We want a small helium blimp drone for filming in sports halls and exhibition halls. The buyers are college workshops and model flying clubs. They fly it over people, and they mend it themselves with hand tools, so anything that takes a knock has to come off without cutting up the hull. I expect to sell about 25 a year. Aim for roughly €2,000 each to make, without the camera.

It has to carry 0.5 kg, camera and its mount included, in a heated hall at 22 °C, up to 500 m above sea level. One battery charge should give two hours of hovering and slow flying, and it should manage 1.5 m/s, a walking pace. It must hover, climb, sink and turn on the spot. The camera is a 64 mm ball of 150 g with a 1/4-20 socket. It should look round at least 270 degrees, and from level to straight down. The craft stays inflated between flights and goes into a store 5 m deep through a gate 3.2 m wide and 2 m high. Helium is dear, so keep a fill under 5 m³. Clubs fill through an 8 mm hose.

It will bump walls at up to 1 m/s, and people will push it away with a hand, say 20 N on whatever surrounds a propeller. A sleeve brushing past from the side mustn't meet a blade. If the radio drops out, the motors must stop and the craft must come down slowly. I also want one thing that anybody can pull to kill the motors.

## Design

**What the hall and the gas allow**

At 500 m and 22 °C, helium of 97% purity lifts about 0.94 kg per m³. A 5 m³ fill could lift 4.7 kg, but I want to stay well below that. Knocks set the other loads: 7 N on an outer tip that meets a wall, 20 N from a hand, and 9.5 N down on a motor mount from a jolt with full thrust.

**Decisions**

1. **A lens-shaped hull, 2,900 mm across and 1,300 mm high.** Its gas cell holds 4.23 m³, so it lifts 4.23 × 0.94 = 3.98 kg.
   - A sphere of that volume is 2.0 m across. With the 0.22 m that hangs below the hull it is too tall for the gate.
   - A cigar 5 m long would be 1.27 m thick. It needs tail fins, and propellers on its sides would sit only about 0.8 m from the middle.
   - On the lens they sit 1.61 m out, which doubles their leverage for turning on the spot. The price is a ring to hold the rim open.

2. **Cloth for strength, film for gas.** Two covers of ripstop nylon, ten gores each, zip together round a heat-sealed cell of polypropylene barrier film. A leaking cell can be changed without unpicking a seam. A relief valve opens at 20 Pa. I estimate that it passes 170 l/min at 40 Pa, when the covers press the ring with 100 N against a buckling load of 190 N. Filling must therefore stay below that rate, and takes at least 25 minutes.

3. **A ring of ten stock carbon tubes, 8 × 6 mm.** A one-piece ring needs a mould, which 25 a year won't repay. Aluminium ferrules 80 mm long join the tubes. The sprung ring bends each with 11.4 N m, or 205 MPa on its 56 mm³ section, so they are 7075-T6.

4. **Arches against roll.** A propeller unit overhangs the ring and would roll it. An aluminium tube of 14 × 0.6 mm therefore runs from each rim bracket under the gas cell to a ferrule at the keel. I estimate 75 N m/rad. Unit weight and full thrust together give 1.2 N m, so a unit tilts 1.2/75 rad, or 0.9°.

5. **Two swivelling propellers.** Fixed propellers for lift and travel would mean four motors, controllers and guards. Two that swivel ±135° and also reverse do all the moves. Each unit carries a flat foam wing of 0.10 m². At 1.5 m/s and a lift coefficient of 0.8 the pair lifts about 0.2 N, enough to carry 20 g of deliberate heaviness.

6. **A shaft on its own bearings.** With a unit fixed straight to the servo, the jolt would put 9.5 N × 0.13 m = 1.2 N m of bending on the servo's output. Instead a hollow 8 mm shaft runs in two bearings 34.5 mm apart, and a 1:1 gear pair turns it. The motor's wires run inside.
   - Torque: a tip blow on the spar, 54 mm above the axis, needs 7 × 0.054 = 0.38 N m. The servo gives 0.52 N m at its peak. A blow square on the wing's leading edge, 110 mm from the axis, makes 0.77 N m and turns the unit against the servo.
   - Gears: a stall at 0.55 N m puts 61 N on a tooth 6 mm wide, or 33 MPa in acetal.
   - Shaft: the tip blow bends it with 4.7 N m at the front bearing, or 137 MPa. At the wire opening a blow edge-on to the wing gives about 260 MPa if the guard gives no help. This is 7075-T6 too.

7. **An aluminium guard.** A 1 mm strip, 56 mm deep, stands 5 mm clear of the blade tips. Carbon laminate of that thickness would save about 40 g a side. The price aim decides for sheet that is laser-cut flat and rolled. The gondola's carrier plate is phenolic laminate for the same reason.

8. **A low gondola.** Batteries, boards and camera hang under the keel and hold the craft level. Two packs of 2,250 mAh at 11.1 V store 50 Wh. Thirteen 10 g weights trim the craft slightly heavy.

9. **A two-axis camera mount.** At 90° of tilt the ball needs 0.15 × 9.81 × 0.051 = 0.075 N m, and the servo is rated at 0.1. A ball bearing in the gondola's floor carries the weight. The pan servo turns the mount, and its output helps to steady it when the ball swings out to one side.

**Making 25 a year**

- Brackets, lids, guard posts, motor saddles, gondola frame and hatch: sintered PA12. It needs no tool and allows thin walls, sockets and bosses in one piece. Bearing seats are bored afterwards, and shaft holes reamed.
- Gores, patches, wings and foam: laser-cut flat. The laser also seals the cloth's edges.
- Ferrules, gears, collars and valve seats: turned, and the gears then hobbed.
- Swivel shafts: drawn tube, ground and milled. Keel arches: rolled tube.
- Bought: carbon tubes, zips, motors, propellers, servos, bearings, packs, controllers and connectors.

**Wires that stay out of the blades and the gas**

- One harness runs beside each arch under wraps that open, and plugs into a board on the rim bracket.
- The motor's wires leave the shaft inside the guard. The plug's inner half is bonded to a seat, and a tie holds the loop.
- Pulling the red arming key cuts power to both motors. It fits neither battery socket.

**Assembly**

1. Plug the ring together as two halves, through the sleeves of the sewn lower cover, with one end of each tube bonded, and close it.
2. Build each bracket with its servo, shaft, guard, motor and wing on the bench, and run it.
3. Join the arches at the keel, seat the brackets on them, and clamp these to the ring.
4. Lay in the sealed gas cell, then the sewn upper cover. Plug in the harnesses and close the zips except at the front.
5. Fill, cap the valve and close the front.
6. Plug the harnesses into the gondola and strap it on, fit the camera and packs, and trim.

For service, the zips beside a unit are opened. Once four clamp screws, one arch screw and the harness plug are out, the whole unit is lowered clear of the ring and drawn off its arch.

**Check against the brief**

- Payload 0.5 kg: not yet shown, and open until the first craft is weighed with the grilles and clutches asked for below. Without them, and with the trim weights out, I estimate 3.85 kg against 3.98 kg of lift. Air pressure 30 hPa lower would take nearly all of that margin. The cell is 97% full, so 10 K of warming fills it, and beyond that it vents. Each 13 g added takes 1 K of that room.
- Two hours: to be tested. At a mean draw of 20 W, 80% of 50 Wh gives 2.0 h, with no slack, and that is without the grilles. These cost thrust, so larger packs or a lower draw must be found before release.
- 1.5 m/s: met by estimate. Even a 2.9 × 1.3 m silhouette with a drag coefficient of 0.5 needs 2.4 N, and the motors give 6 N.
- Hover, climb, sink and turn: provided by swivel and reverse; to be tested.
- Gate and store: met, at 2.90 m wide, 1.52 m high with camera, and 4.35 m tip to tip.
- Helium under 5 m³: met, 4.23 m³. The valve takes an 8 mm hose.
- Staying inflated: not shown. The cell's daily loss must be measured against the 130 g of trim weights.
- Camera: the ranges are met, with 300° of pan, and tilt from 20° up to straight down. When it looks straight down, the ball comes right up to its slack leads. That they give way without snagging, and reach at both ends of the pan, is to be tested.
- Wall at 1 m/s: the shaft holds a single blow by calculation, at 260 MPa against a yield of about 500 MPa. Repeated blows at its notches, and a head-on bump on the ring, must still be worked out. The servo holds a blow at the spar, but not one at the wing's leading edge. This and the wing's nylon root are to be tested.
- Hand push of 20 N: missed along the propeller's axis, and also across it at the band's lower edge, where 20 × 0.047 = 0.94 N m beats the servo's 0.52. Across it, still to be tested: the band must give less than 5 mm. A push along the propeller's axis, 107 mm from the swivel, makes 2.1 N m and turns the unit against its servo. That is four times the servo's peak, and the leading-edge blow beats it too, so each swivel needs, before release, a sprung clutch that spares the servo's gears and then brings the unit back. Still to be worked out are its spring, which must hold the 0.38 N m of a tip blow on the spar and yield before the servo's 0.52, and its room in the gear case.
- Sleeve from the side: met in a still hover, where the band reaches at least 16 mm past the blades above and below, missed in forward flight and in turns on the spot. The guard is open above and below, and when the units swivel for either, these faces look ahead and back, so fingers or a sleeve can still reach in there. Before release, both faces of each guard therefore need a grille that keeps fingers and cloth off the blades. Still to be worked out are its mesh, how the upper one passes the motor's plug, and how each takes a hand's 20 N: on the band's lower edge it has only 10 mm to give before it meets the turning stud. The weight of grilles and clutches must come out of the 0.13 kg of spare lift, and the run time, which has no slack, must be worked out again with the thrust that the grilles cost. The model doesn't yet include the grilles or the clutches.
- Radio loss: the controller stops both motors; the sink rate is to be tested.
- Kill device: met by the arming key, whenever the craft is within reach. Overhead it stays open: a cord must hang from the key, led so that a pull from below draws it out sideways, or the buyer be asked whether switching off the radio will do.
- Over people: open. The camera hangs on one stud; a safety cord must be added, and isn't in the model yet.
- Repair with hand tools: met for the propeller units, gondola and gas cell. Changing a ring tube is to be tested.
- €2,000: not costed; parts and labour must be priced before release. Stock tubes, aluminium guards, the laminate plate and tool-free nylon serve it.

The swivels have no brake, so an unpowered unit can turn. Arch stiffness, ring buckling and valve flow are estimates to prove on the first craft.

design.py (build123d, millimetres) builds the pieces and their assembly, and ends with product, the parts list, where each made piece names the folder of its shop programs. Its other words: bodies: what moves as one, the first standing still; joins: how the copies of a body hold; joints: a tree, each at 0 in the pose drawn; couples: gears, screws, belts and cables; cables: drawn only; order: each copy with the way it comes from, and how far; show: about six seconds of the product at work; yearly: how many are made in a year; spec: the ratings, loads, sizes and flows of such a product; drives: what moves each axis; tools: tool points with their payload; balances: it walks, flies, swims or balances. Part 1 of 3:

FILE: design.py
"""Lens blimp drone: a helium hull on a carbon ring, two swivelling propeller and wing units, and a camera gondola."""

from math import acos, asin, atan2, cos, degrees, hypot, pi, radians, sin, sqrt, tan

from build123d import *


# ---- Hull. Heights are measured from the equator, which is the plane of the ring.
RIM = 1450
RIM_GAP = 6  # each cover ends this far from the equator; the zip closes the gap
UPPER = dict(height=590, cap=2200, cap_angle=23, flank=800)  # a gore's middle line: a flat, two arcs, and a straight to the rim
LOWER = dict(height=710, cap=700, cap_angle=19, flank=3000)
POLE, EYE = 75, 55  # radius of the flat under each pole patch, and where the gores start on it
BETWEEN_ARCS, CORNER_GAP = 30, 16  # straights: between the arcs, and each side of a gore's middle at the rim
CLOTH = 0.08  # ripstop nylon of 40 g/m2; the laser seals its edges
GORES = 10  # each is cut flat, and its two corners curl in to the round rim
SEAM = 180 / GORES  # from a gore's middle to its seam
SEAM_GAP = 0.15
LAY = 0.03  # between two sewn layers
TAPE_W, TAPE_T = 24, 0.1  # inside each seam; it laps both gores by 12, and runs on under pole patch and zip
PATCH_T, PORT_R = 0.5, 25  # the harnesses leave through the load patch
NOTCH, NOTCH_R = (30, 30), 4  # in the lower gore at each bracket
ZIP_LAP, ZIP_T, ZIP_END = 10, 0.5, 5  # each tape of the zip is sewn inside its cover
ZIP_OUT = -CLOTH - TAPE_T - 2 * LAY
COIL_W, COIL_T = 6.5, 2.4
SLIDER, SLIDER_T, SLIDER_WEB = (13, 11), 1, (3, 1.6)
WINDOW_AT, FOLD_R = 191, 10  # height of the inspection patch, which folds over the front seam
# Its edge and its pane: a start, then lines and arcs
WINDOW_EDGE = [(-78, -45), [(-70, 59)], [(-42, 56), (-15, 46)], [(21, 34), (54, 53)], [(33, -28), (6, -69)], [(-2, -73), (-12, -72)], [(-78, -45)]]
WINDOW_PANE = [(-58, -34), [(-52, 40)], [(-13, 29), (28, 13)], [(18, -26), (2, -52)], [(-3, -55), (-10, -55)], [(-58, -34)]]
TAB_AT, TAB_ANGLE, TAB_L, TAB_W, TAB_LEAN = 48, -91.7, 52, 7.5, -22

# ---- Gas cell
# It holds 4.23 m3, which lift 3,980 g at 500 m and 22 C with helium of 97%. The craft weighs 3,670 g with cables and ballast, and so flies
# 92% full; with the whole payload in place of the ballast it is 3,850 g and 97%. The rest is room for the gas to warm by 25 or 10 K.
FILM, CREASE, DISC_T = 0.035, 40, 0.1
CELL_UP = (567, 535, 490, 440, 385, 325, 255, 170, 110)  # heights of the creases; the gas rounds the gores out against the covers
CELL_DOWN = (676, 650, 585, 505, 415, 320, 225, 130, 70)
CELL_GAPS = 4, 20  # under the upper cover; over the lower one, with the keel arches
CELL_NOSE, CELL_NOSE_H, CELL_EYE, CELL_DISC, CELL_CROWN, CELL_KEEL = RIM - 65, 32, 60, 80, 100, 90
CELL_TAB, CELL_TAB_T = 25, 3
NECK_AT, RELIEF_AT = (-250, 10), (-160, 4)  # on the neck gore: across and up; both lie behind the front end of a zip
NECK_D, NECK_L, NECK_FLANGE, NECK_FLANGE_T, NECK_THREAD, NECK_PITCH = 24, 18, 34, 1.5, 16, 1.5
NECK_SPIGOT, NECK_HOLE, NECK_SPIGOT_H = 19.6, 20, 1  # centres the neck in the film for welding
VALVE_THREAD_L, VALVE_HEX, VALVE_BORE, BARB = 12, (24, 8), 5, (8, 18)  # the check valve takes an 8 mm hose
CAP_BORE, CAP_L, CAP_T = 7.7, 14, 1.5
SEAL_BORE, SEAL_CORD, SEAL_SEAT_D, SEAL_SEAT_H = 16, 2, 21.2, 1.6
# The relief valve opens at 20 Pa and passes 170 l/min at 40 Pa, where the covers put 100 N on a ring that buckles at 190
RELIEF_D, RELIEF_T, RELIEF_HOLE, RELIEF_PORTS, RELIEF_PORT_D, RELIEF_PITCH = 50, 2, 34, 6, 8, 20
RELIEF_SPIGOT = RELIEF_HOLE - (NECK_HOLE - NECK_SPIGOT)
FLAP_D, FLAP_T, FLAP_DOME, FLAP_STEM, FLAP_BULB = 34, 0.4, 1.2, 3, 4.2

# ---- Ring and keel arches
RING_R, RING_D, RING_BORE, SEGMENTS = RIM - 11, 8, 6, GORES  # the zips' sliders pass outside it
FERRULE_L, FERRULE_D, FERRULE_BORE, FERRULE_CHAMFER = 80, 10, 8.1, 0.2  # the sprung ring bends it with 11.4 N m, 205 MPa
SLEEVE_T, SLEEVE_GAP, RING_SLEEVE_L, RING_SLEEVE_BORE = 0.3, 2, 70, 20  # the gap is in degrees each side of the seam
# An arch runs from each bracket to the keel and takes the overhang of its unit with 75 N m/rad:
# the unit tilts 0.3 degrees by its weight of 0.43 N m, and 0.9 with 1.2 N m
ARCH_D, ARCH_WALL, ARCH_DEPTH, ARCH_END = 14, 0.6, 10, 35  # its axis lies so deep under the cloth, and ends so far from the rim
ARCH_SOCKET, ARCH_PLAY, ARCH_SCREW = (18.6, 40), 0.15, (20, 11.2)  # the screw's point keys the tube: along the socket, and its seat
KEEL_FERRULE = 16, 14.1, 70
HARNESS_D, CORE_D = 4, 0.8  # the four-core harness, and one core of a ribbon
HARNESS_Y = (ARCH_D + HARNESS_D) / 2 + 0.1
HARNESS_LOOPS, LOOP_L, LOOP_T = (690, 570, 400, 200), 16, 1  # heights of the wraps that hold arch and harness to the cover, and open

# ---- Rim bracket. x runs outward from the rim, along the swivel axis.
WALL, PLAY = 1.2, 0.2  # of sintered pieces; the play is that of each side
BLOCK_X, BLOCK_W, BLOCK_Z = (1, 38), 28, (-45, 34)
LID_T, NECK_END, NECK_BOSS = 2, 47, 17
LID_SCREWS = [(y, z) for y in (-10, 10) for z in (BLOCK_Z[0] + 4, BLOCK_Z[1] - 4)]
BAR_H, BAR_W = 11.6, 9.5
LAMP_AT = (6, 14)
CLAMP_Y, CLAMP_W, CLAMP_X = 60, 14, (-24, 10)
CLAMP_SCREWS, CLAMP_SINK = (RING_R - RIM - 8, RING_R - RIM + 8), 1.8
CLAMP_ANGLE = degrees(asin(CLAMP_Y / RIM))
RIM_BOARD, RIM_BOARD_X, BOARD_T, BOARD_R, BOARD_EDGE = (44, 36), -52, 1.6, 2, 3.5
RIM_SOCKETS = dict(harness=(-14, 0), motor=(10, 10.2), throttle=(13, 3.8), lamp=(13, -3), servo=(10, -9))  # from the board's middle

# ---- Inside the rim bracket
PILOT_2, PILOT, PILOT_29, INSERT_D = 1.6, 1.7, 2.3, 4  # holes for 2, 2.2 and 2.9 thread-forming screws, and for M3 inserts
M2_CLEARANCE, SMALL_CLEARANCE, M3_CLEARANCE = 2.2, 2.4, 3.4  # the small screw is the 2.2
BEARING = (8, 12, 3.5)  # MR128ZZ
BEARING_SEAT = 11.94  # a press fit in nylon; each bearing is also trapped against its shoulder
INNER_SEAT, OUTER_SEAT = 9.2, 10.8  # a shoulder touches one ring only
REAR_BEARING, FRONT_BEARING = 8, 42.5
WELL_W, WELL_R = 16, 2  # behind the rear bearing, where the lamp's lead rises; either side of it the bar is solid
MODULE, TEETH, BACKLASH = 1, 18, 0.1  # both gears; the stalled servo puts 33 MPa on a tooth
CENTRES = MODULE * TEETH
HUB_D, COLLAR_L, GEAR_HUB_X, GEAR_X, GEAR_W = 14, 6.5, 23, 29.5, 6
HUB_BORE, COLLAR_NOSE, CHAMFER = 8.02, 0.5, 0.3
COLLAR_X = REAR_BEARING + BEARING[2]
SET_SCREWS = (COLLAR_X + 3.5, GEAR_HUB_X + 3)
SWIVEL, STOP, STOP_PIN, STOP_PIN_L = 135, 140, 2, 6  # the controller's limit, and the pin's stop that guards the wires
SERVO_X = 18.4  # face that its ears bear on
SERVO_LEAD_Y, SERVO_LEAD_WAY = -4.5, (4, 2)  # the lead leaves the servo's upper end, and passes under the seat as the servo goes in
TONGUE_X, TONGUE_Y, TONGUE_Z = (-81, -27), (-21, 34), (-BAR_H / 2, -RING_D / 2 - PLAY)  # it carries board and speed controller
TROUGH_W, TROUGH_Z, WIRE_EYE = 22, (-22, -20), 7  # all leads pass under the ring, with their plugs on; the floor's two faces
FENCE_X, FENCE_H, FENCE_T = -58, 24, 1.6  # keeps the gas cell off the board
ESC, ESC_AT = (22, 12, 4), (-63, 26)
BULLET, BULLET_SLEEVE, BULLET_PITCH = (2, 5), (3, 7), 3.6  # 2 mm bullet plugs
XT30_PITCH, XT30_H = 5, 8.5

# ---- Swivelling unit
SHAFT_D, SHAFT_BORE, SHAFT_X = 7.99, 6, (7.5, 279)
SHAFT_HOLE = 8.1
DOG_D, DOG_L, DOG_SLOT, SET_SCREW_L = 1.9, 1, (3.5, 2), 4  # the set screws' points key into slots, which let the bearings' play be set
DOG_SEAT = sqrt((SHAFT_D / 2) ** 2 - (DOG_SLOT[1] / 2) ** 2)
WIRE_WINDOW_X, WIRE_WINDOW, GROMMET_T = 89, (12, 4.5), 0.4  # long enough for a bullet plug to slip into the shaft
MOTOR_PLUG, MOTOR_PLUG_AT, MOTOR_PLUG_LEAN = (5.2, 11.5, 28), (98, 14), 40  # MR30 connector, mated
PLUG_SEAT_L = 10  # the plug's inner half lies so far on its seat, which keeps it from the blades
PROP_X, GUARD_D, GUARD_Z = 162, 215, (-47, 9)
GUARD_SEAM = 0.1  # degrees by which each end stops short of the post's middle
GUARD_T = 1
POST_SCREW_Z, POST_SCREW_ANGLE, ROOT_SCREW_Z = (4, -15), 5.8, (-13, -40)
POST_T, POST_W, POST_Z = 6, 29, (-54, 10)
EYE_W, EYE_R, EYE_L, EYE_X, DECK_Z = 13, 2, 6, 15, (-8, -5)  # the eyes on the shaft, and the motor saddle
HUB_L, HUB_BOLT = 10, 6  # post and wing root reach into the guard with a hub each
CROSS_BOLT_HOLE = 2.1
POST_HUB_W, COTTER_Y = 15, 4.5  # the post's bolt lies in a groove of the shaft, clear of the wires inside
PHASE_D, MOTOR_TIE_X = 1.2, 130  # a motor wire, and the tie that keeps the three from the blades
TIE_W, TIE_T, TIE_HEAD = 2.5, 1, (5, 3.6, 4.7)
WING_X, SPAN, WING_T = SHAFT_X[1], 446, 3  # a flat foam board
LEADING, ROOT_CHORD, TIP_CHORD = 110, 256, 194
SPAR_Z, SPAR_D, SPAR_BORE, SPAR_L = 54, 10, 9, 440
SPAR_X, SLEEVE_L = WING_X - 8, 15  # the spar's foot, and its socket's length on the wing
EDGE_ROD = 3
PROP_D, PROP_PITCH, PROP_HUB = 203, 102, (13, 6)  # 8 x 4 inch

# ---- Bought motors and servos
MOTOR_D, MOTOR_H, MOTOR_BASE, MOTOR_FOOT, STATOR_D, STUD_D, STUD_L = 27.9, 16, 25.6, 3, 22, 5, 13
MOTOR_CROSS = 16, 19  # the standard four M3
SERVO_L, SERVO_W, SERVO_EARS, EAR_T, EAR_PITCH = 22.8, 12.2, 32.3, 2.5, 27.8
SERVO_UP, SERVO_DOWN, SERVO_NEAR, SERVO_COLLAR, SPLINE_H = 6.8, 15.9, 6.1, 4, 3
SPLINE_D, SPLINE_ROOT, SPLINE_TEETH = 4.8, 4.35, 21  # 21-tooth servo spline
SERVO_MID = SERVO_NEAR - SERVO_L / 2
SERVO_TOP = SERVO_UP + SERVO_COLLAR
SPLINE_SOCKET = SERVO_X + SERVO_TOP + SPLINE_H - GEAR_X  # the gear seats on the spline's end, clear of the case
EARS = (SERVO_MID - EAR_PITCH / 2, SERVO_MID + EAR_PITCH / 2)
EAR_PILOT = 6.5  # depth

# ---- Gondola. z runs up from its underside.
STRAP_W, STRAP_T, STRAP_X = 15, 1, 41
STRAP_SLOT = 2 * STRAP_T + 0.5
PAD, PAD_HOLE = (132, 86, 20), (54, 54)
PLATE, PLATE_R, PLATE_HOLE = (190, 90, 1.5), 20, (40, 44)
FRAME = (126, 84, 78)
DECK, CHANNEL, DECK_OPENING = 37.5, 27, 23  # underside of the electronics deck; width between the packs; way of the pan servo
POSTS = [(x, y) for x in (-58.5, 58.5) for y in (-37.5, 37.5)]
PACK, BATTERY_VOLTS = (104, 24, 34), 11.1
BAY_Y, BAY_END = (CHANNEL / 2 + WALL, FRAME[1] / 2 - WALL), 61  # a bay takes a pack that is 2 larger each way
BAY_MID, PACK_Y = sum(BAY_Y) / 2, BAY_Y[1] - PACK[1] / 2
PACK_PAD, LINER, LINER_X = (30, 24, 12), (30, 16, 3), -22  # foam, squeezed by a quarter, presses a pack to hatch, floor and outer wall
BALLAST, BALLAST_X = (32, CHANNEL - 2 * PLAY, 36), -42  # its 130 g of steel fill 54% of it, and trim out a day's loss of gas
POWER_BOARD, POWER_BOARD_X, STANDOFF = (64, 58), -19, 5.5
POWER_SOCKETS = dict(front=(-17, -23), rear=(-24.5, -15), arming=(15, -23), right=(21, -6), left=(21, 10), controller=(10, 23),
                     pan=(-1, 16), tilt=(-1, 9.5), camera=(-5, 23), video=(-15, 23))
TALL_SOCKET, SERVO_PLUG, LOW_SOCKET = 8.5, 8.5, 4.3  # heights of the Micro-Fit, the servos' 2.54 headers, and GH or SH sockets
WIRE_PITCH, WIRE_HOLE = 6, 2.15  # the heavy wires are soldered through the board
PILOT_X, PILOT_HOLES = 35, 30.5  # flight controller, standard 30.5 square
RADIO, RADIO_Y = (24, 14, 4), 27
HATCH_T, HATCH_H, HATCH_SCREW_Z, HATCH_RIB = 2.5, 46.5, 41.5, 4
XT60, XT60_NOSE, XT60_BODY, XT60_PITCH = (16, 16, 8), 7, 14, 7.2  # XT60 connector; it lies flat, to be pinched from above and below
PLUG_Y = FRAME[1] / 2 + 10
PLUGS = dict(front=(-25, -PLUG_Y, 9), rear=(-25, PLUG_Y, 9), arming=(-21, -PLUG_Y, 38))  # a socket for each pack, and the arming key's
# The arming key is a Powerpole of two poles, so that it fits no pack's socket, and no pack fits its own
KEY_POLE, KEY_LAP = (24.6, 7.9), 8  # a housing's length and side, and how far two overlap when mated
KEY_LOOP, KEY_WIRE = 22, 3  # the wire that bridges the key's poles takes a finger
REAR_NOTCH = (-10, 12), 66  # way of the rear socket's wires
RANGER, RANGER_X, RANGER_LEAD_Z = (13, 18, 3), 86, 58
RANGER_LEAN, RANGER_DROP = 20, 4  # it looks outward, and its cone of 27 degrees passes 16 clear of the camera's sweep
MOORING_X = -80
LEAD_HOLE_X, LEAD_POST, LEAD_TIE_Z = 30, (5.4, 3, 11), 6  # the camera's leads are tied to a post

# ---- Camera mount
LIP = 1
SPINDLE_L, SPINDLE_PIN, SPINDLE_D, CROSS_PIN = 16, 11, 7.98, 2
PAN_POSE, PAN, TILT = 85, 150, (-20, 90)
TILT_DROP, ARM_T, ARM_W, ARM_L, CHEEK_W = 37, 10, 14, 19, 16
BALL_D, BALL_DROP, LENS_D = 64, 51, 24
BALL_SEAMS, DISPLAY, DISPLAY_AT = (-17, 17), (11, 26, 5), 20  # the shells' seams, and the display between them, by its bearing
CAMERA_STUD = (6.35, 19, 4.5)  # 1/4-20 UNC: diameter, length, depth in the camera
CAMERA_WASHER, WASHER_GAP = (12, 6.4, 1), 0.8  # rubber, squeezed by a fifth, so that the camera stays as it is turned
CAMERA_TOP = BALL_DROP - ARM_L - WASHER_GAP

# ---- Levels
GONDOLA = BALL_D / 2 + BALL_DROP + TILT_DROP
KEEL = GONDOLA + FRAME[2] + PLATE[2] + PAD[2] + STRAP_T + PATCH_T
EQUATOR = KEEL + LOWER["height"]
BOARD_Z = DECK + WALL + STANDOFF
SPINDLE_TOP = LIP + BEARING[2] + LIP
PAN_SERVO_Z = SPINDLE_TOP + 0.3 + SERVO_TOP
TILT_SERVO_X = -ARM_T / 2 - 0.3 - SERVO_TOP
GUARD_R = GUARD_D / 2
HUB_BOLTS = (PROP_X - GUARD_R + HUB_BOLT, PROP_X + GUARD_R - HUB_BOLT)
FOOT = (Align.CENTER, Align.CENTER, Align.MIN)
HEAD = (Align.CENTER, Align.CENTER, Align.MAX)


def polar(r, angle, centre=(0, 0)):
    return centre[0] + r * cos(radians(angle)), centre[1] + r * sin(radians(angle))


def on(origin, z, x=None):
    """The place at origin whose own Z and X point as given."""
    return Plane(origin, x_dir=x, z_dir=z).location


def block(x, y, z, mode=Mode.ADD):
    """A box between the limits x, y and z."""
    with Locations((sum(x) / 2, sum(y) / 2, sum(z) / 2)):
        Box(abs(x[1] - x[0]), abs(y[1] - y[0]), abs(z[1] - z[0]), mode=mode)


def both(width):
    return -width / 2, width / 2


def corners(size, x=0, edge=BOARD_EDGE):
    return [(x + i * (size[0] / 2 - edge), j * (size[1] / 2 - edge)) for i in (-1, 1) for j in (-1, 1)]


# ======== Hull

SEAM_PLANE = Plane.XZ.rotated((0, 0, SEAM))


def outward(slope):
    """The cloth's normal where it slopes so much, as (x, height). Gores, tapes and arches are built pole up, along +X."""
    return Vector(sin(radians(slope)), cos(radians(slope)))


def arcs(half):
    """Centre, radius, first and last slope of the two arcs of a gore's middle line."""
    cap, turn = Vector(POLE, half["height"] - half["cap"]), half["cap_angle"]
    flank = cap + outward(turn) * (half["cap"] - half["flank"]) + outward(turn + 90) * BETWEEN_ARCS
    way = Vector(RIM, RIM_GAP) - flank
    return (cap, half["cap"], 0, turn), (flank, half["flank"], turn, degrees(atan2(way.X, way.Y) - acos(half["flank"] / way.length)))


def rim_slope(half):
    return arcs(half)[1][3]


def middle_line(half, out, start, past):
    """Draws the middle line, so far outside the cloth, from x = start to so far past the rim, and gives its ends."""
    first = here = Vector(start, half["height"] + out)
    for centre, radius, a, b in arcs(half):
        points = [centre + outward(slope) * (radius + out) for slope in (a, (a + b) / 2, b)]
        Line(here, points[0])
        ThreePointArc(*points)
        here = points[-1]
    last = Vector(RIM, RIM_GAP) + outward(b) * out + outward(b + 90) * past
    Line(here, last)
    return first, last


def corner(half):
    """A gore's corner curls from a line between rim and seam: the plane across that line, and the curl's radius and angle."""
    centre, radius, _, slope = arcs(half)[1]
    normal, start = outward(slope), Vector(RIM, CORNER_GAP, RIM_GAP)
    knee = centre + normal * radius
    along = Vector(knee.X, knee.X * tan(radians(SEAM)) + CORNER_GAP, knee.Y) - start
    plane = Plane(start, x_dir=along.cross(Vector(normal.X, 0, normal.Y)), z_dir=-along)
    tip = plane.to_local_coords(Vector(*polar(RIM, SEAM), RIM_GAP))
    curl = -(tip.X ** 2 + tip.Y ** 2) / (2 * tip.Y)
    return plane, curl, degrees(asin(tip.X / curl))


def skin(half, z, bearing=0, out=0):
    """The point at that height and bearing that lies so far outside a cover."""
    aside = abs((bearing + SEAM) % (2 * SEAM) - SEAM)
    for centre, radius, _, slope in arcs(half):
        if z > (centre + outward(slope) * (radius + out)).Y:
            return Vector(*polar((centre.X + sqrt((radius + out) ** 2 - (z - centre.Y) ** 2)) / cos(radians(aside)), bearing), z)
    r = (RIM + (out - (z - RIM_GAP) * outward(slope).Y) / outward(slope).X) / cos(radians(aside))
    plane, curl, _ = corner(half)
    here, further = (plane.to_local_coords(Vector(*polar(r + step, aside), z)) for step in (0, 1))
    if here.X > 0:
        spoke, ray = Vector(here.X, here.Y + curl), Vector(further.X - here.X, further.Y - here.Y)
        r += (sqrt(spoke.dot(ray) ** 2 - ray.dot(ray) * (spoke.dot(spoke) - (curl + out) ** 2)) - spoke.dot(ray)) / ray.dot(ray)
    return Vector(*polar(r, bearing), z)


def on_cover(half, z, bearing, out):
    """The place there: Z stands off the cloth, and Y runs toward the pole."""
    across = skin(half, z, bearing + 0.05, out) - skin(half, z, bearing - 0.05, out)
    uphill = skin(half, z + 0.5, bearing, out) - skin(half, z - 0.5, bearing, out)
    return on(skin(half, z, bearing, out), across.cross(uphill), across)


def half_gore(half, out, thickness, gap=0):
    plane, curl, angle = corner(half)
    with BuildPart() as gore:
        with BuildSketch(Plane.XZ):
            with BuildLine():
                for ends in zip(middle_line(half, out, EYE, 2), middle_line(half, out - thickness, EYE, 2)):
                    Line(*ends)
            make_face()
        extrude(amount=-RIM / 2)
        split(bisect_by=Plane(plane.origin, z_dir=-plane.x_dir))
        with BuildSketch(plane.offset(5)):
            with Locations((0, -curl)):
                Circle(curl + out)
                Circle(curl + out - thickness, mode=Mode.SUBTRACT)
                Polygon((0, 0), polar(2 * curl, 89 - angle), (0, 2 * curl), align=None, mode=Mode.INTERSECT)
        extrude(amount=-RIM / 2)
        split(bisect_by=SEAM_PLANE.offset(gap))
        split(bisect_by=Plane.XY.offset(RIM_GAP))
    return gore.part


def whole(half_piece):
    with BuildPart() as piece:
        add(half_piece)
        mirror(about=Plane.XZ)
    return piece.part


def make_upper_cover():
    return whole(half_gore(UPPER, 0, CLOTH, SEAM_GAP))


def make_lower_cover():
    return whole(half_gore(LOWER, 0, CLOTH, SEAM_GAP))


def make_bracket_gore():
    with BuildPart() as gore:
        add(make_lower_cover())
        with BuildSketch(Plane(on_cover(LOWER, RIM_GAP, 0, 0))):
            RectangleRounded(NOTCH[0], 2 * NOTCH[1], NOTCH_R)
        extrude(amount=1, both=True, mode=Mode.SUBTRACT)
    return gore.part


def seam_tape(lining):
    """The strip of a half gore's lining that lies along its seam, and the same on the seam's other side."""
    with BuildPart() as tape:
        add(lining, rotation=(0, 0, -SEAM))
        split(bisect_by=Plane.XZ.offset(TAPE_W / 2), keep=Keep.BOTTOM)
    return whole(tape.part)


def make_upper_tape():
    return seam_tape(half_gore(UPPER, -CLOTH - LAY, TAPE_T))


def make_lower_tape():
    return seam_tape(half_gore(LOWER, -CLOTH - LAY, TAPE_T))


def make_crown_patch():
    with BuildPart() as patch:
        Cylinder(POLE, PATCH_T, align=FOOT)
    return patch.part


def make_load_patch():
    with BuildPart() as patch:
        Cylinder(POLE, PATCH_T, align=FOOT)
        Hole(PORT_R)
    return patch.part


def curved_outline(path):
    start, *runs = path
    with BuildSketch() as outline:
        with BuildLine():
            for run in runs:
                (Line if len(run) == 1 else ThreePointArc)(start, *run)
                start = run[-1]
        make_face()
    return outline.sketch


WINDOW = on_cover(UPPER, WINDOW_AT, -90, 3 * LAY)
FOLD = (Plane(on_cover(UPPER, WINDOW_AT, -89.8, 0)).z_dir).get_angle(Plane(WINDOW).z_dir)  # each side falls so much from the seam


def folded(outline, lift):
    """A patch that lies over the seam, so far above the cloth."""
    with BuildPart() as patch:
        with BuildSketch(Plane.XZ):
            with BuildLine():
                sides = [FilletPolyline(*[(x, out / cos(radians(FOLD)) - abs(x) * tan(radians(FOLD))) for x in (-100, 0, 100)], radius=FOLD_R + out)
                         for out in (lift, lift + PATCH_T)]
                for end in (0, 1):
                    Line(sides[0] @ end, sides[1] @ end)
            make_face()
        extrude(amount=100, both=True)
        extrude(outline, amount=20, both=True, mode=Mode.INTERSECT)
    return patch.part


def make_window_patch():
    return folded(curved_outline(WINDOW_EDGE), 0)


def make_window_binding():
    return folded(curved_outline(WINDOW_EDGE) - curved_outline(WINDOW_PANE), PATCH_T)


def make_mooring_tab():
    with BuildPart() as tab:
        with BuildSketch():
            RectangleRounded(TAB_W, TAB_L, 2)
        extrude(amount=PATCH_T)
    return tab.part


ZIP_FROM, ZIP_TO = degrees((CLAMP_Y + CLAMP_W / 2 + 1) / RIM), 90 - degrees(ZIP_END / RIM)
SLIDER_AT = ZIP_TO - degrees((SLIDER[0] / 2 + 1) / RIM)


def zip_radius(half, z, bearing, depth=0):
    return hypot(*tuple(skin(half, z, bearing, ZIP_OUT - depth))[:2])


def coil_radius(bearing):
    return sum(zip_radius(half, RIM_GAP, bearing, ZIP_T / 2) for half in (UPPER, LOWER)) / 2


def zip_section(bearing):
    """Two tapes, each with its half of the coil; a groove outside is the line where they part."""
    r, halves = coil_radius(bearing), []
    for half, side in ((UPPER, 1), (LOWER, -1)):
        edge = RIM_GAP + ZIP_LAP * sin(radians(rim_slope(half) + 6))
        lap = [(zip_radius(half, z, bearing, depth), z) for z, depth in ((RIM_GAP, 0), (edge, 0), (edge, ZIP_T), (RIM_GAP, ZIP_T))]
        coil = [[(r + way * COIL_T / 2, COIL_W / 2 - 0.5), (r + way * ZIP_T / 2, COIL_W / 2)][::way] for way in (1, -1)]
        halves.append([(x, side * z) for x, z in [(r + COIL_T / 2, 0.3), *coil[0], *lap, *coil[1]]])
    return [(r + ZIP_T, 0), *halves[0], *halves[1][::-1]]


def slider_place():
    before, here, after = (Vector(*polar(coil_radius(a), a)) for a in (SLIDER_AT - 0.2, SLIDER_AT, SLIDER_AT + 0.2))
    return on(here, (0, 0, 1), (after - before).rotate(Axis.Z, -90))


def make_zip():
    stops = ZIP_FROM, SEAM, 3 * SEAM, ZIP_TO
    with BuildPart() as tape:
        for first, last in zip(stops, stops[1:]):
            for bearing in (first + (last - first) * k / 12 for k in range(13)):
                with BuildSketch(Plane.XZ.rotated((0, 0, bearing))):
                    Polygon(*zip_section(bearing), align=None)
            loft()
        with Locations(slider_place()):  # the slider's wedge stands between the two halves
            Box(2 * COIL_T, SLIDER_WEB[0] + 0.2, SLIDER_WEB[1] + 0.2, mode=Mode.SUBTRACT)
    return tape.part


def make_left_zip():
    with BuildPart() as tape:
        mirror(make_zip(), about=Plane.XZ)
    return tape.part


def make_zip_slider():
    inside = COIL_T / 2 + 0.1
    with BuildPart() as slider:
        for way in (-1, 1):  # a plate each side of the coil
            with BuildSketch(Plane.YZ.offset(way * inside)):
                RectangleRounded(*SLIDER, 3)
            extrude(amount=way * SLIDER_T)
        Box(2 * inside, *SLIDER_WEB)
        with BuildSketch(Plane.YZ.offset(inside + SLIDER_T)):  # puller
            with Locations((-7, 0)):
                SlotOverall(20, 6)
            with Locations((-13, 0)):
                Circle(1.6, mode=Mode.SUBTRACT)
        extrude(amount=1)
    return slider.part


def sleeve(bore, length):
    """A strip of tape rolled round a rod along Y, with its seam on +Z."""
    with BuildPart() as loop:
        with BuildSketch(Plane.XZ):
            Circle(bore / 2 + SLEEVE_T)
            Circle(bore / 2, mode=Mode.SUBTRACT)
            Polygon((0, 0), polar(bore, 90 - SLEEVE_GAP), polar(bore, 90 + SLEEVE_GAP), align=None, mode=Mode.SUBTRACT)
        extrude(amount=length / 2, both=True)
    return loop.part


def make_ring_sleeve():
    return sleeve(RING_SLEEVE_BORE, RING_SLEEVE_L)


def ring_sleeve_place():
    """Round a ferrule on +X, with its seam on the zip's lower tape, where one row of stitches takes it and the load tape."""
    end, reach = degrees(RING_SLEEVE_L / 2 / RIM), (RING_SLEEVE_BORE - FERRULE_D) / 2
    a, b = (Vector(zip_radius(LOWER, z, SEAM - end, ZIP_T + LAY) * cos(radians(end)), -z) for z in (RIM_GAP, RIM_GAP + 6))
    normal, ferrule = (b - a).normalized().rotate(Axis.Z, 90), Vector(FERRULE_R, 0)
    turn = degrees(acos(((a - ferrule).dot(normal) - RING_SLEEVE_BORE / 2 - SLEEVE_T) / reach))
    centre = ferrule + normal.rotate(Axis.Z, -turn) * reach
    return Pos(centre.X, 0, centre.Y) * Rot(0, degrees(atan2(normal.X, normal.Y)), 0)


# ======== Gas cell

def cell_line():
    """The outside of a cell gore along its middle, from the top eye to the bottom eye, as (x, z)."""
    up, down = ([Vector(skin(half, z, SEAM, -gap).X, side * z) for z in heights]
                for half, side, heights, gap in zip((UPPER, LOWER), (1, -1), (CELL_UP, CELL_DOWN), CELL_GAPS))
    ends = (CELL_EYE, CELL_TOP), (CELL_CROWN, CELL_TOP), (CELL_FRONT, CELL_NOSE_H), (CELL_FRONT, -CELL_NOSE_H), (CELL_KEEL, CELL_BOTTOM), (CELL_EYE, CELL_BOTTOM)
    return [Vector(spot) for spot in (*ends[:2], *up, *ends[2:4], *down[::-1], *ends[4:])]


def inset(line, depth):
    """The same polyline, moved to its right."""
    normals = [(b - a).normalized().rotate(Axis.Z, -90) for a, b in zip(line, line[1:])]
    return [p + (m + n) * (depth / (1 + m.dot(n))) for p, m, n in zip(line, [normals[0], *normals], [*normals, normals[-1]])]


CELL_TOP, CELL_BOTTOM, CELL_FRONT = UPPER["height"] - CELL_TAB_T - DISC_T, CELL_GAPS[1] - LOWER["height"], CELL_NOSE * cos(radians(SEAM))


def half_cell_gore(depth):
    """One film thick, so far inside the cell's outside."""
    with BuildPart() as gore:
        with BuildSketch(Plane.XZ):
            with BuildLine():
                sides = [FilletPolyline(*inset(cell_line(), deep), radius=CREASE + FILM - deep) for deep in (depth, depth + FILM)]
                for end in (0, 1):
                    Line(sides[0] @ end, sides[1] @ end)
            make_face()
        extrude(amount=-RIM / 2)
        split(bisect_by=SEAM_PLANE)
    return gore.part


def make_cell_gore():
    return whole(half_cell_gore(0))


def make_cell_tape():
    return seam_tape(half_cell_gore(FILM))


def make_neck_gore():
    with BuildPart() as gore:
        add(make_cell_gore())
        for at, d in ((NECK_AT, NECK_HOLE), (RELIEF_AT, RELIEF_HOLE)):
            with Locations(along_x(CELL_FRONT, *at)):
                Cylinder(d / 2, 2, mode=Mode.SUBTRACT)
    return gore.part


def make_cell_disc():
    with BuildPart() as disc:
        Cylinder(CELL_DISC, DISC_T, align=FOOT)
    return disc.part


def make_cell_tab():
    with BuildPart() as tab:  # both halves of the coin that keeps the cell centred under the crown
        Cylinder(CELL_TAB, CELL_TAB_T, align=FOOT)
    return tab.part


def make_fill_neck():
    with BuildPart() as neck:
        Cylinder(NECK_FLANGE / 2, NECK_FLANGE_T, align=FOOT)
        Cylinder(NECK_D / 2, NECK_L, align=FOOT)
        Cylinder(NECK_SPIGOT / 2, NECK_SPIGOT_H, align=HEAD)
        with Locations((0, 0, NECK_L)):
            CounterBoreHole(NECK_THREAD / 2, SEAL_SEAT_D / 2, SEAL_SEAT_H)  # M16 x 1.5, and the O-ring's seat
    return neck.part


def make_fill_valve():
    with BuildPart() as valve:
        Cylinder(NECK_THREAD / 2, VALVE_THREAD_L, align=HEAD)
        with BuildSketch():
            RegularPolygon(VALVE_HEX[0] / 2, 6, major_radius=False)
        extrude(amount=VALVE_HEX[1])
        Cylinder(BARB[0] / 2, VALVE_HEX[1] + BARB[1], align=FOOT)
        chamfer(valve.edges().group_by(Axis.Z)[-1], 0.8)
        Hole(VALVE_BORE / 2)
    return valve.part


def make_fill_plug():
    with BuildPart() as cap:
        Cylinder(CAP_BORE / 2 + CAP_T, CAP_T, align=FOOT)
        Cylinder(CAP_BORE / 2 + CAP_T, CAP_L, align=HEAD)
        Cylinder(CAP_BORE / 2, CAP_L, align=HEAD, mode=Mode.SUBTRACT)
        fillet(cap.edges().group_by(Axis.Z)[-1], 1)
    return cap.part


def make_relief_seat():
    with BuildPart() as seat:
        Cylinder(RELIEF_D / 2, RELIEF_T, align=FOOT)
        Cylinder(RELIEF_SPIGOT / 2, NECK_SPIGOT_H, align=HEAD)
        Hole(FLAP_STEM / 2)
        with PolarLocations(RELIEF_PITCH / 2, RELIEF_PORTS):
            Hole(RELIEF_PORT_D / 2)
    return seat.part


def make_relief_flap():
    """The bulb behind the seat pulls the umbrella's rim down on it."""
    stem, rim, behind = FLAP_STEM / 2, FLAP_D / 2, -RELIEF_T - NECK_SPIGOT_H
    with BuildPart() as flap:
        with BuildSketch(Plane.XZ):
            Polygon((0, behind - 4), (stem / 2, behind - 4), (FLAP_BULB / 2, behind), (stem, behind), (stem, FLAP_DOME), (rim - 1, 0), (rim, 0),
                    (rim, FLAP_T), (stem, FLAP_DOME + FLAP_T), (0, FLAP_DOME + FLAP_T), align=None)
        revolve(axis=Axis.Z)
    return flap.part


def make_fill_seal():
    with BuildPart() as seal:
        Torus((SEAL_BORE + SEAL_CORD) / 2, SEAL_CORD / 2)
    return seal.part


# ======== Ring

JOINT, HALF = 180 / SEGMENTS, SEGMENTS // 2
EASE = degrees(asin(FERRULE_L / RING_R))  # a tighter arc leads each end into its straight ferrule
FERRULE_R = RING_R / 2 * (1 + cos(radians(EASE)))


def make_ring_segment():
    with BuildPart() as segment:  # straight as bought, and sprung to the curve
        with BuildLine() as path:
            bow = CenterArc((0, 0), RING_R, EASE - JOINT, 2 * (JOINT - EASE))
            for way in (-1, 1):
                ease = JernArc(bow @ (way > 0), bow % (way > 0) * way, RING_R / 2, way * EASE)
                Line(ease @ 1, ease @ 1 + ease % 1 * (FERRULE_L / 2))
        wire = path.wire()
        with BuildSketch(Plane(wire @ 0, z_dir=wire % 0)):
            Circle(RING_D / 2)
            Circle(RING_BORE / 2, mode=Mode.SUBTRACT)
        sweep(path=wire)
    return segment.part


def tube(d, bore, length):
    with BuildPart() as part:
        Cylinder(d / 2, length, align=FOOT)
        Hole(bore / 2)
    return part.part


def ferrule(d, bore, length):
    with BuildPart() as part:
        add(tube(d, bore, length))
        chamfer(part.edges().filter_by(GeomType.CIRCLE), FERRULE_CHAMFER)
    return part.part


def make_ferrule():
    return ferrule(FERRULE_D, FERRULE_BORE, FERRULE_L)


def make_keel_ferrule():
    return ferrule(*KEEL_FERRULE)


FLIP = Rot(180, 0, 0)  # from pole up to keel down
ARCH_FOOT = on_cover(LOWER, RIM_GAP, 0, 0) * Pos(0, ARCH_END, -ARCH_DEPTH) * Rot(-90, 0, 0)  # its outer end: Z runs into the tube, X across it
ARCH_KEY = Pos(0, 0, ARCH_SCREW[0]) * Rot(0, -90, 0)


def make_keel_arch():
    with BuildPart() as arch:
        with BuildLine() as path:
            middle_line(LOWER, -ARCH_DEPTH, 0, -ARCH_END)
        with BuildSketch(Plane(ARCH_FOOT)):
            Circle(ARCH_D / 2)
            Circle(ARCH_D / 2 - ARCH_WALL, mode=Mode.SUBTRACT)
        sweep(path=Plane.XZ * path.wire())
        with Locations(ARCH_FOOT * ARCH_KEY):
            Cylinder(SMALL_CLEARANCE / 2, ARCH_D, align=FOOT, mode=Mode.SUBTRACT)
    return arch.part


def make_harness_loop():
    """Round the arch, which runs along Y, and the harness beside it; it is sewn to the cloth on +Z, and drawn shut"""
    across, deep = (-ARCH_D / 2 - 0.05, HARNESS_Y + HARNESS_D / 2 + 0.05), (-ARCH_D / 2 - 0.05, ARCH_DEPTH - CLOTH - 2 * LAY - LOOP_T)
    with BuildPart() as loop:
        with BuildSketch(Plane.XZ):
            with Locations((sum(across) / 2, sum(deep) / 2)):
                for wall, mode in ((LOOP_T, Mode.ADD), (0, Mode.SUBTRACT)):
                    RectangleRounded(across[1] - across[0] + 2 * wall, deep[1] - deep[0] + 2 * wall, 4 + wall, mode=mode)
        extrude(amount=LOOP_L / 2, both=True)
    return loop.part


# ======== Rim bracket

CLAMPS = [Pos(-RIM, 0, 0) * Rot(0, 0, way * CLAMP_ANGLE) * Pos(RIM, 0, 0) for way in (-1, 1)]
SWIVEL_SERVO = on((SERVO_X, 0, -CENTRES), (1, 0, 0), (0, 0, 1))
ARCH_SEAT = Pos(-RIM, 0, 0) * FLIP * ARCH_FOOT


def along_x(x, y=0, z=0):
    return on((x, y, z), (1, 0, 0), (0, 1, 0))


def ring_groove():
    with Locations((-RIM, 0, 0)):
        Torus(RING_R, RING_D / 2, major_angle=20, rotation=(0, 0, -10), align=None, mode=Mode.SUBTRACT)


def clamp_jaw(side, hole):
    with BuildPart() as jaw:
        block(CLAMP_X, both(CLAMP_W), (side * PLAY, side * BAR_H / 2))
        fillet(jaw.edges().filter_by(Axis.Z), 2)
        with Locations(*[(x, 0, 0) for x in CLAMP_SCREWS]):
            Cylinder(hole / 2, BAR_H, mode=Mode.SUBTRACT)
        ring_groove()
    return jaw.part


def make_clamp_cap():
    with BuildPart() as cap:
        add(clamp_jaw(1, M3_CLEARANCE))
        with Locations(*[(x, 0, BAR_H / 2) for x in CLAMP_SCREWS]):
            Hole(3.1, CLAMP_SINK)  # the heads lie clear of the cover
    return cap.part


def tongue_outline(inward=0):
    with BuildSketch() as outline:
        with Locations((sum(TONGUE_X) / 2, sum(TONGUE_Y) / 2)):
            RectangleRounded(TONGUE_X[1] - TONGUE_X[0] - 2 * inward, TONGUE_Y[1] - TONGUE_Y[0] - 2 * inward, 6 - inward)
    return outline.sketch


def block_outline(inward=0):
    with BuildSketch() as outline:
        with Locations((0, sum(BLOCK_Z) / 2)):
            RectangleRounded(BLOCK_W - 2 * inward, BLOCK_Z[1] - BLOCK_Z[0] - 2 * inward, 4 - inward)
    return outline.sketch


def bearing_seat(place, depth):
    """An MR128 seat whose shoulder lies at place, open toward its +Z with a lead-in."""
    with Locations(place):
        Cylinder(BEARING_SEAT / 2, depth, align=FOOT, mode=Mode.SUBTRACT)
        Cylinder(OUTER_SEAT / 2, LIP, align=HEAD, mode=Mode.SUBTRACT)
    with Locations(place * Pos(0, 0, depth)):
        Cone(BEARING_SEAT / 2, BEARING_SEAT / 2 + CHAMFER, CHAMFER, align=HEAD, mode=Mode.SUBTRACT)


def make_rim_bracket():
    with BuildPart() as bracket:
        # bar that fills the gap between the covers
        with BuildSketch():
            with Locations((-RIM, 0)):
                Circle(RIM + BAR_W)
                Circle(RIM + 0.3, mode=Mode.SUBTRACT)
            Rectangle(40, 2 * CLAMP_Y - 8, mode=Mode.INTERSECT)
        extrude(amount=BAR_H / 2, both=True)
        with Locations(*[clamp * Pos(0, 0, -PLAY) for clamp in CLAMPS]):
            Box(50, CLAMP_W + 0.6, BAR_H, align=FOOT, mode=Mode.SUBTRACT)
        with Locations(*CLAMPS):
            add(clamp_jaw(-1, INSERT_D))
        # neck under the ring, with the socket of the keel arch
        with BuildSketch(Plane.XZ):
            above, below = sorted(((ARCH_SEAT * Pos(0, y, 10)).position for y in both(ARCH_SOCKET[0] + 0.4)), key=lambda spot: -spot.Z)
            knee = below.X + (TROUGH_Z[0] - below.Z) / tan(radians(rim_slope(LOWER)))
            Polygon((BLOCK_X[0] + WALL, TONGUE_Z[1]), (above.X, TONGUE_Z[1]), (above.X, above.Z), (below.X, below.Z), (knee, TROUGH_Z[0]),
                    (BLOCK_X[0] + WALL, TROUGH_Z[0]), align=None)
        extrude(amount=BLOCK_W / 2, both=True)
        with Locations(ARCH_SEAT):
            Cylinder(ARCH_SOCKET[0] / 2, ARCH_SOCKET[1], align=FOOT)
        with Locations(ARCH_SEAT * ARCH_KEY):
            Cylinder(3, ARCH_SCREW[1], align=FOOT)
            Cylinder(PILOT / 2, ARCH_SCREW[1], align=FOOT, mode=Mode.SUBTRACT)
        with Locations(ARCH_SEAT * Pos(0, 0, ARCH_SOCKET[1])):
            Cylinder(ARCH_D / 2 + ARCH_PLAY, ARCH_SOCKET[1], align=HEAD, mode=Mode.SUBTRACT)
            Cone(ARCH_D / 2 + ARCH_PLAY, ARCH_D / 2 + ARCH_PLAY + 0.6, 0.6, align=HEAD, mode=Mode.SUBTRACT)
        # tongue for the rim board and the speed controller, with its fence
        extrude(Plane.XY.offset(TONGUE_Z[0]) * tongue_outline(), amount=TONGUE_Z[1] - TONGUE_Z[0])
        with BuildSketch(Plane.XY.offset(TONGUE_Z[1])):
            add(tongue_outline())
            add(tongue_outline(FENCE_T), mode=Mode.SUBTRACT)
            split(bisect_by=Plane.YZ.offset(FENCE_X), keep=Keep.BOTTOM)
        extrude(amount=FENCE_H - TONGUE_Z[1])
        fillet(bracket.edges().group_by(Axis.Z)[-1], 0.6)
        with Locations(*corners(RIM_BOARD, RIM_BOARD_X)):
            Cylinder(2.6, BAR_H / 2, align=HEAD)
            Cylinder(PILOT / 2, BAR_H / 2, align=HEAD, mode=Mode.SUBTRACT)
        # gear case
        extrude(Plane.YZ.offset(BLOCK_X[0]) * block_outline(), amount=BLOCK_X[1] - BLOCK_X[0])
        extrude(Plane.YZ.offset(BLOCK_X[0] + WALL) * block_outline(WALL), amount=BLOCK_X[1], mode=Mode.SUBTRACT)
        with Locations(*[along_x(BLOCK_X[1], y, z) for y, z in LID_SCREWS]):
            Cylinder(3.2, 9, align=HEAD)
            Cylinder(PILOT / 2, 9, align=HEAD, mode=Mode.SUBTRACT)
        block((REAR_BEARING - LIP, COLLAR_X), both(BLOCK_W - 2 * WALL), (-8, 8))
        with BuildSketch(Plane.XY.offset(TONGUE_Z[1])):  # the bar runs on through the case into the bearing's wall
            well = BLOCK_X[0] + WALL, REAR_BEARING - LIP
            with Locations((sum(well) / 2, 0)):
                Rectangle(well[1] - well[0], BLOCK_W - 2 * WALL)
                RectangleRounded(well[1] - well[0], WELL_W, WELL_R, mode=Mode.SUBTRACT)
        extrude(amount=BAR_H / 2 - TONGUE_Z[1])
        bearing_seat(along_x(REAR_BEARING), BEARING[2])
        # seats of the servo's ears; the upper one is also the stop of the swivel
        flank = [Vector(0, 1).rotate(Axis.Z, STOP) * r + Vector(0, 1).rotate(Axis.Z, STOP + 90) * (STOP_PIN / 2) for r in (7, 11)]
        with BuildSketch(Plane.YZ.offset(COLLAR_X - 2)):
            floor = SERVO_NEAR + 0.3 - CENTRES
            Polygon(*flank, (flank[1].X, floor), (-flank[1].X, floor), *[(-p.X, p.Y) for p in flank[::-1]], align=None)
            Circle(HUB_D / 2 + 0.3, mode=Mode.SUBTRACT)
            with Locations((SERVO_LEAD_Y, SERVO_NEAR - CENTRES)):
                Rectangle(*SERVO_LEAD_WAY, align=(Align.CENTER, Align.MIN), mode=Mode.SUBTRACT)
        extrude(amount=SERVO_X - COLLAR_X + 2)
        block((BLOCK_X[0], SERVO_X), both(SERVO_W), (BLOCK_Z[0] + 0.5, SERVO_NEAR - SERVO_L - 0.3 - CENTRES))
        with Locations(*[SWIVEL_SERVO * Pos(x, 0, 0) for x in EARS]):
            Cylinder(PILOT_2 / 2, EAR_PILOT, align=HEAD, mode=Mode.SUBTRACT)
        # holes for the set screws' key, which also let air in
        with Locations(*[on((x, BLOCK_W / 2, 0), (0, 1, 0)) for x in SET_SCREWS]):
            Cylinder(2, 2 * WALL, mode=Mode.SUBTRACT)
        # trough for the leads, the eye through which the motor's leaves the shaft in a straight line, and the lamp's hole
        block((TONGUE_X[1], BLOCK_X[0] + WALL), both(TROUGH_W), (TROUGH_Z[1], TONGUE_Z[1]), Mode.SUBTRACT)
        with BuildSketch(Plane.YZ):
            with Locations((0, -WIRE_EYE / 2)):
                SlotOverall(2 * WIRE_EYE, WIRE_EYE, rotation=90)
        extrude(amount=BLOCK_X[0] + WALL, mode=Mode.SUBTRACT)
        with Locations(on((LAMP_AT[0], -BLOCK_W / 2, LAMP_AT[1]), (0, 1, 0))):
            Cylinder(1.6, 2 * WALL, mode=Mode.SUBTRACT)
    return bracket.part


def make_bracket_lid():
    with BuildPart() as lid:
        extrude(Plane.YZ * block_outline(), amount=LID_T)
        with BuildSketch(Plane.YZ):  # pilot rim that centres it in the case
            add(block_outline(WALL + PLAY))
            add(block_outline(2 * WALL + PLAY), mode=Mode.SUBTRACT)
            with Locations(*LID_SCREWS):
                Circle(4.4, mode=Mode.SUBTRACT)
        extrude(amount=-1.5)
        with Locations(along_x(0)):
            Cylinder(NECK_BOSS / 2, NECK_END - BLOCK_X[1], align=FOOT)
        chamfer(lid.edges().group_by(Axis.X)[-1], 0.8)
        seat = FRONT_BEARING + BEARING[2] - BLOCK_X[1]
        bearing_seat(on((seat, 0, 0), (-1, 0, 0)), seat)
        with Locations(*[along_x(0, y, z) for y, z in LID_SCREWS]):
            Cylinder(SMALL_CLEARANCE / 2, 2 * LID_T, mode=Mode.SUBTRACT)
    return lid.part


def gear_outline():
    """Involute teeth of 20 degrees, the first one on +X."""
    pitch = MODULE * TEETH / 2
    base, root, tip = pitch * cos(radians(20)), pitch - 1.25 * MODULE, pitch + MODULE
    involute = lambda r: tan(acos(base / r)) - acos(base / r)
    half = lambda r: degrees((pi * MODULE - BACKLASH * 2) / 4 / pitch + involute(pitch) - involute(max(r, base)))
    with BuildSketch() as outline:
        with BuildLine():
            for k in range(TEETH):
                a = 360 / TEETH * k
                for way in (-1, 1):
                    Line(*[polar(r, a + way * half(r)) for r in (root, base)])
                    ThreePointArc(*[polar(r, a + way * half(r)) for r in (base, pitch, tip)])
                Line(polar(tip, a - half(tip)), polar(tip, a + half(tip)))
                Line(polar(root, a + half(root)), polar(root, a + 360 / TEETH - half(root)))
        make_face()
    return outline.sketch


SPLINE = [polar((SPLINE_D, SPLINE_ROOT)[k % 2] / 2, 180 / SPLINE_TEETH * k) for k in range(2 * SPLINE_TEETH)]


def spline_outline():
    with BuildSketch() as outline:
        Polygon(*SPLINE, align=None)
    return outline.sketch


def make_servo_gear():
    with BuildPart() as gear:
        extrude(gear_outline(), amount=GEAR_W, dir=(0, 0, 1))
        extrude(spline_outline(), amount=SPLINE_SOCKET, dir=(0, 0, 1), mode=Mode.SUBTRACT)
        Hole(M2_CLEARANCE / 2)
    return gear.part


def make_shaft_gear():
    with BuildPart() as gear:
        Cylinder(INNER_SEAT / 2, FRONT_BEARING - GEAR_HUB_X, align=FOOT)  # the nose bears on the front bearing
        Cylinder(HUB_D / 2, GEAR_X - GEAR_HUB_X, align=FOOT)
        extrude(Pos(0, 0, GEAR_X - GEAR_HUB_X) * gear_outline(), amount=GEAR_W, dir=(0, 0, 1))
        Hole(HUB_BORE / 2)
        with Locations(on((0, 0, SET_SCREWS[1] - GEAR_HUB_X), (1, 0, 0))):
            Cylinder(1.5, HUB_D, align=FOOT, mode=Mode.SUBTRACT)  # M3
    return gear.part


def make_stop_collar():
    with BuildPart() as collar:
        Cylinder(INNER_SEAT / 2, COLLAR_L, align=FOOT)  # the nose bears on the rear bearing
        with Locations((0, 0, COLLAR_NOSE)):
            Cylinder(HUB_D / 2, COLLAR_L - COLLAR_NOSE, align=FOOT)
        Hole(HUB_BORE / 2)
        for way, d in (((1, 0, 0), 3), ((0, 1, 0), STOP_PIN)):  # M3, and the stop pin
            with Locations(on((0, 0, SET_SCREWS[0] - COLLAR_X), way)):
                Cylinder(d / 2, HUB_D, align=FOOT, mode=Mode.SUBTRACT)
    return collar.part


def bare_board(size):
    with BuildPart() as board:
        with BuildSketch():
            RectangleRounded(*size, BOARD_R)
            with Locations(*corners(size)):
                Circle(SMALL_CLEARANCE / 2, mode=Mode.SUBTRACT)
        extrude(amount=BOARD_T)
    return board.part


def make_rim_board():
    return bare_board(RIM_BOARD)


# ======== Swivelling unit

CROSS_BOLTS = [Pos(HUB_BOLTS[0], COTTER_Y, 0), on((PROP_X + EYE_X, 0, 0), (0, -1, 0)), Pos(HUB_BOLTS[1], 0, 0)]  # of post, saddle and wing root

MOTOR_SCREWS = [polar(MOTOR_CROSS[k % 2] / 2, 45 + 90 * k) for k in range(4)]


def make_swivel_shaft():
    start = SHAFT_X[0]
    with BuildPart() as shaft:
        with Locations(along_x(0)):
            add(tube(SHAFT_D, SHAFT_BORE, SHAFT_X[1] - start))
        with BuildSketch(Plane.XZ):
            with Locations(*[(x - start, 0) for x in SET_SCREWS]):
                SlotOverall(*DOG_SLOT)
        extrude(amount=-SHAFT_D, mode=Mode.SUBTRACT)
        with Locations(Pos(-start, 0, 0) * CROSS_BOLTS[0]):
            Box(M2_CLEARANCE, CROSS_BOLT_HOLE, SHAFT_D, mode=Mode.SUBTRACT)
        with Locations(*[Pos(-start, 0, 0) * bolt for bolt in CROSS_BOLTS[1:]]):
            Cylinder(CROSS_BOLT_HOLE / 2, 2 * SHAFT_D, mode=Mode.SUBTRACT)
        with BuildSketch():
            with Locations((WIRE_WINDOW_X - start, 0)):
                SlotOverall(*WIRE_WINDOW)
        extrude(amount=SHAFT_D, mode=Mode.SUBTRACT)
    return shaft.part


POST_SCREWS = [(180 + way * POST_SCREW_ANGLE, z) for way in (-1, 1) for z in POST_SCREW_Z]
ROOT_SCREWS = [(0, z) for z in ROOT_SCREW_Z]


def in_guard(angle, z):
    """The place on the band's inside, with Z toward the propeller's axis."""
    return on((*polar(GUARD_R - GUARD_T, angle), z), (*polar(-1, angle), 0), (0, 0, 1))


def eye_outline(width, out=0):
    with BuildSketch() as outline:
        RectangleRounded(width + 2 * out, EYE_W + 2 * out, EYE_R + out)
    return outline.sketch


def make_guard():
    with BuildPart() as guard:
        with BuildSketch(Plane.XZ.rotated((0, 0, 180 + GUARD_SEAM))):
            with Locations((GUARD_R - GUARD_T / 2, sum(GUARD_Z) / 2)):
                Rectangle(GUARD_T, GUARD_Z[1] - GUARD_Z[0])
        revolve(axis=Axis.Z, revolution_arc=360 - 2 * GUARD_SEAM)
        for way, width in ((-1, POST_HUB_W), (1, EYE_W)):
            extrude(Plane.YZ * eye_outline(width, PLAY), amount=GUARD_D, dir=(way, 0, 0), mode=Mode.SUBTRACT)
        with Locations(*[in_guard(*screw) for screw in POST_SCREWS + ROOT_SCREWS]):
            Cylinder(SMALL_CLEARANCE / 2, 3, mode=Mode.SUBTRACT)
    return guard.part


def seat_guard(screws, way, width, bolt):
    """Hollows a post to the band, gives it its hub, and bores it for the shaft, the cross bolt and the band's screws."""
    with Locations((0, 0, GUARD_Z[0] - 20)):
        Cylinder(GUARD_R, GUARD_D, align=FOOT, mode=Mode.SUBTRACT)
    extrude(Plane.YZ.offset(way * (GUARD_R - HUB_L)) * eye_outline(width), amount=HUB_L + 1, dir=(way, 0, 0))
    with Locations(along_x(0)):
        Cylinder(SHAFT_HOLE / 2, 2 * GUARD_D, mode=Mode.SUBTRACT)
    with Locations(Pos(-PROP_X, 0, 0) * bolt):
        Cylinder(M2_CLEARANCE / 2, EYE_W, mode=Mode.SUBTRACT)
    with Locations(*[in_guard(*screw) for screw in screws]):
        Cylinder(PILOT / 2, 9, align=HEAD, mode=Mode.SUBTRACT)


def make_guard_post():
    with BuildPart() as post:
        with BuildSketch(Plane.YZ.offset(-GUARD_R - POST_T)):
            side = [(POST_W / 2, POST_Z[1]), (POST_W / 2, -19), (4, POST_Z[0])]
            Polygon(*[(-y, z) for y, z in side], *side[::-1], align=None)
            fillet(vertices(), 3)
            with Locations((0, -28)):
                SlotOverall(24, 8, rotation=90, mode=Mode.SUBTRACT)
        extrude(amount=POST_T + 2)
        seat_guard(POST_SCREWS, -1, POST_HUB_W, CROSS_BOLTS[0])
    return post.part


def make_wing_root():
    face, top, mouth = WING_X - PROP_X, SPAR_Z + EYE_W / 2, along_x(WING_X + SLEEVE_L - PROP_X, 0, SPAR_Z)
    with BuildPart() as root:
        with BuildSketch(Plane.YZ.offset(face)):
            with Locations((0, (GUARD_Z[0] + top) / 2)):
                SlotOverall(top - GUARD_Z[0], EYE_W, rotation=90)
            with Locations((0, sum(ROOT_SCREW_Z) / 2)):
                SlotOverall(18, 7, rotation=90, mode=Mode.SUBTRACT)
        extrude(amount=GUARD_R - 1 - face)
        seat_guard(ROOT_SCREWS, 1, EYE_W, CROSS_BOLTS[2])
        with Locations(mouth):  # the spar's socket, with room for glue
            Cylinder(EYE_W / 2, SLEEVE_L, align=HEAD)
            Cylinder((SPAR_D + PLAY) / 2, WING_X + SLEEVE_L - SPAR_X, align=HEAD, mode=Mode.SUBTRACT)
            Cone((SPAR_D + PLAY) / 2, (SPAR_D + PLAY) / 2 + CHAMFER, CHAMFER, align=HEAD, mode=Mode.SUBTRACT)
    return root.part


def make_motor_saddle():
    with BuildPart() as saddle:
        with BuildSketch(Plane.XY.offset(DECK_Z[0])):
            Circle(MOTOR_BASE / 2)
            Rectangle(2 * EYE_X + EYE_L, EYE_W)
            Circle(3.5, mode=Mode.SUBTRACT)
            with Locations(*MOTOR_SCREWS):
                Circle(M3_CLEARANCE / 2, mode=Mode.SUBTRACT)
        extrude(amount=DECK_Z[1] - DECK_Z[0])
        with BuildSketch(Plane.YZ.offset(-EYE_X), Plane.YZ.offset(EYE_X)):
            with Locations((0, (DECK_Z[0] + EYE_W / 2) / 2)):
                Rectangle(EYE_W, EYE_W / 2 - DECK_Z[0])
            fillet(vertices().group_by(Axis.Y)[-1], EYE_R)
            Circle(SHAFT_HOLE / 2, mode=Mode.SUBTRACT)
        extrude(amount=EYE_L / 2, both=True)
        with Locations(on((EYE_X, 0, 0), (0, 1, 0))):
            Cylinder(M2_CLEARANCE / 2, EYE_W, mode=Mode.SUBTRACT)
    return saddle.part


def make_plug_seat():
    """Rides on the shaft under the motor's plug, and bears it on its slope."""
    flank = Pos(-MOTOR_PLUG_AT[0], 0, 0) * PLUG_FOOT * Pos(MOTOR_PLUG[0] / 2, 0, 0)
    slope = [(flank * Pos(out, 0, along)).position for out, along in ((WALL, PLUG_SEAT_L), (0, PLUG_SEAT_L), (0, 0))]
    with BuildPart() as seat:
        with BuildSketch(Plane.XZ):
            Polygon((slope[-1].X, 0), (slope[0].X, 0), *[(spot.X, spot.Z) for spot in slope], align=None)
        extrude(amount=SHAFT_HOLE / 2 + WALL, both=True)
        with Locations(along_x(0)):
            Cylinder(SHAFT_HOLE / 2, 4 * PLUG_SEAT_L, mode=Mode.SUBTRACT)
    return seat.part


def wing_outline():
    """Span along X from the root, height along Y; the slot hugs the spar and its socket, and the edge rod tops the board."""
    top, socket, spar = LEADING - EDGE_ROD, EYE_W / 2 + PLAY, SPAR_D / 2 - 0.1
    slot = [(0, socket), (SLEEVE_L + 0.5, socket), (SLEEVE_L + 0.5, spar), (SPAR_X + SPAR_L - WING_X, spar)]
    return [(0, LEADING - ROOT_CHORD), (SPAN, LEADING - TIP_CHORD), (SPAN, top), (0, top),
            *[(x, SPAR_Z + y) for x, y in slot], *[(x, SPAR_Z - y) for x, y in slot[::-1]]]


def make_wing():
    with BuildPart() as wing:
        with BuildSketch():
            Polygon(*wing_outline(), align=None)
        extrude(amount=WING_T)
    return wing.part


def make_spar():
    return tube(SPAR_D, SPAR_BORE, SPAR_L)


def make_edge_rod():
    with BuildPart() as rod:
        Box(EDGE_ROD, EDGE_ROD, SPAN, align=FOOT)
        Hole(1)
    return rod.part


def make_left_propeller():
    with BuildPart() as prop:
        Cylinder(PROP_HUB[0] / 2, PROP_HUB[1], align=FOOT)
        for way in (1, -1):
            for r, chord, thick in ((4, 7, 3), (19, 12, 2), (43, 18, 1.6), (70, 17, 1.2), (91, 12, 0.9), (PROP_D / 2 - 0.1, 5, 0.6)):
                twist = min(degrees(atan2(PROP_PITCH, 2 * pi * r)), 30)
                with BuildSketch(Plane((0, way * r, PROP_HUB[1] / 2), x_dir=(way, 0, 0), z_dir=(0, way, 0))):
                    Ellipse(chord / 2, thick / 2, rotation=-twist)
            loft()
        Hole(STUD_D / 2 + 0.02)
    return prop.part


def make_right_propeller():
    with BuildPart() as prop:
        mirror(make_left_propeller(), about=Plane.YZ)
    return prop.part


# ======== Gondola

def make_strap():
    height = PAD[2] + PLATE[2]
    with BuildPart() as strap:
        with BuildSketch(Plane.YZ):
            with Locations((0, height / 2)):
                RectangleRounded(PLATE[1] + 2 * STRAP_T, height + 2 * STRAP_T, STRAP_T)
                Rectangle(PLATE[1], height, mode=Mode.SUBTRACT)
        extrude(amount=STRAP_W / 2, both=True)
    return strap.part


def pad_outline():
    with BuildSketch() as outline:
        RectangleRounded(*PAD[:2], 6)
        RectangleRounded(*PAD_HOLE, 12, mode=Mode.SUBTRACT)
        with Locations(*POSTS):  # room for the screws' heads
            Circle(11, mode=Mode.SUBTRACT)
    return outline.sketch


def make_pad():
    with BuildPart() as pad:
        extrude(pad_outline(), amount=PAD[2])
    return pad.part
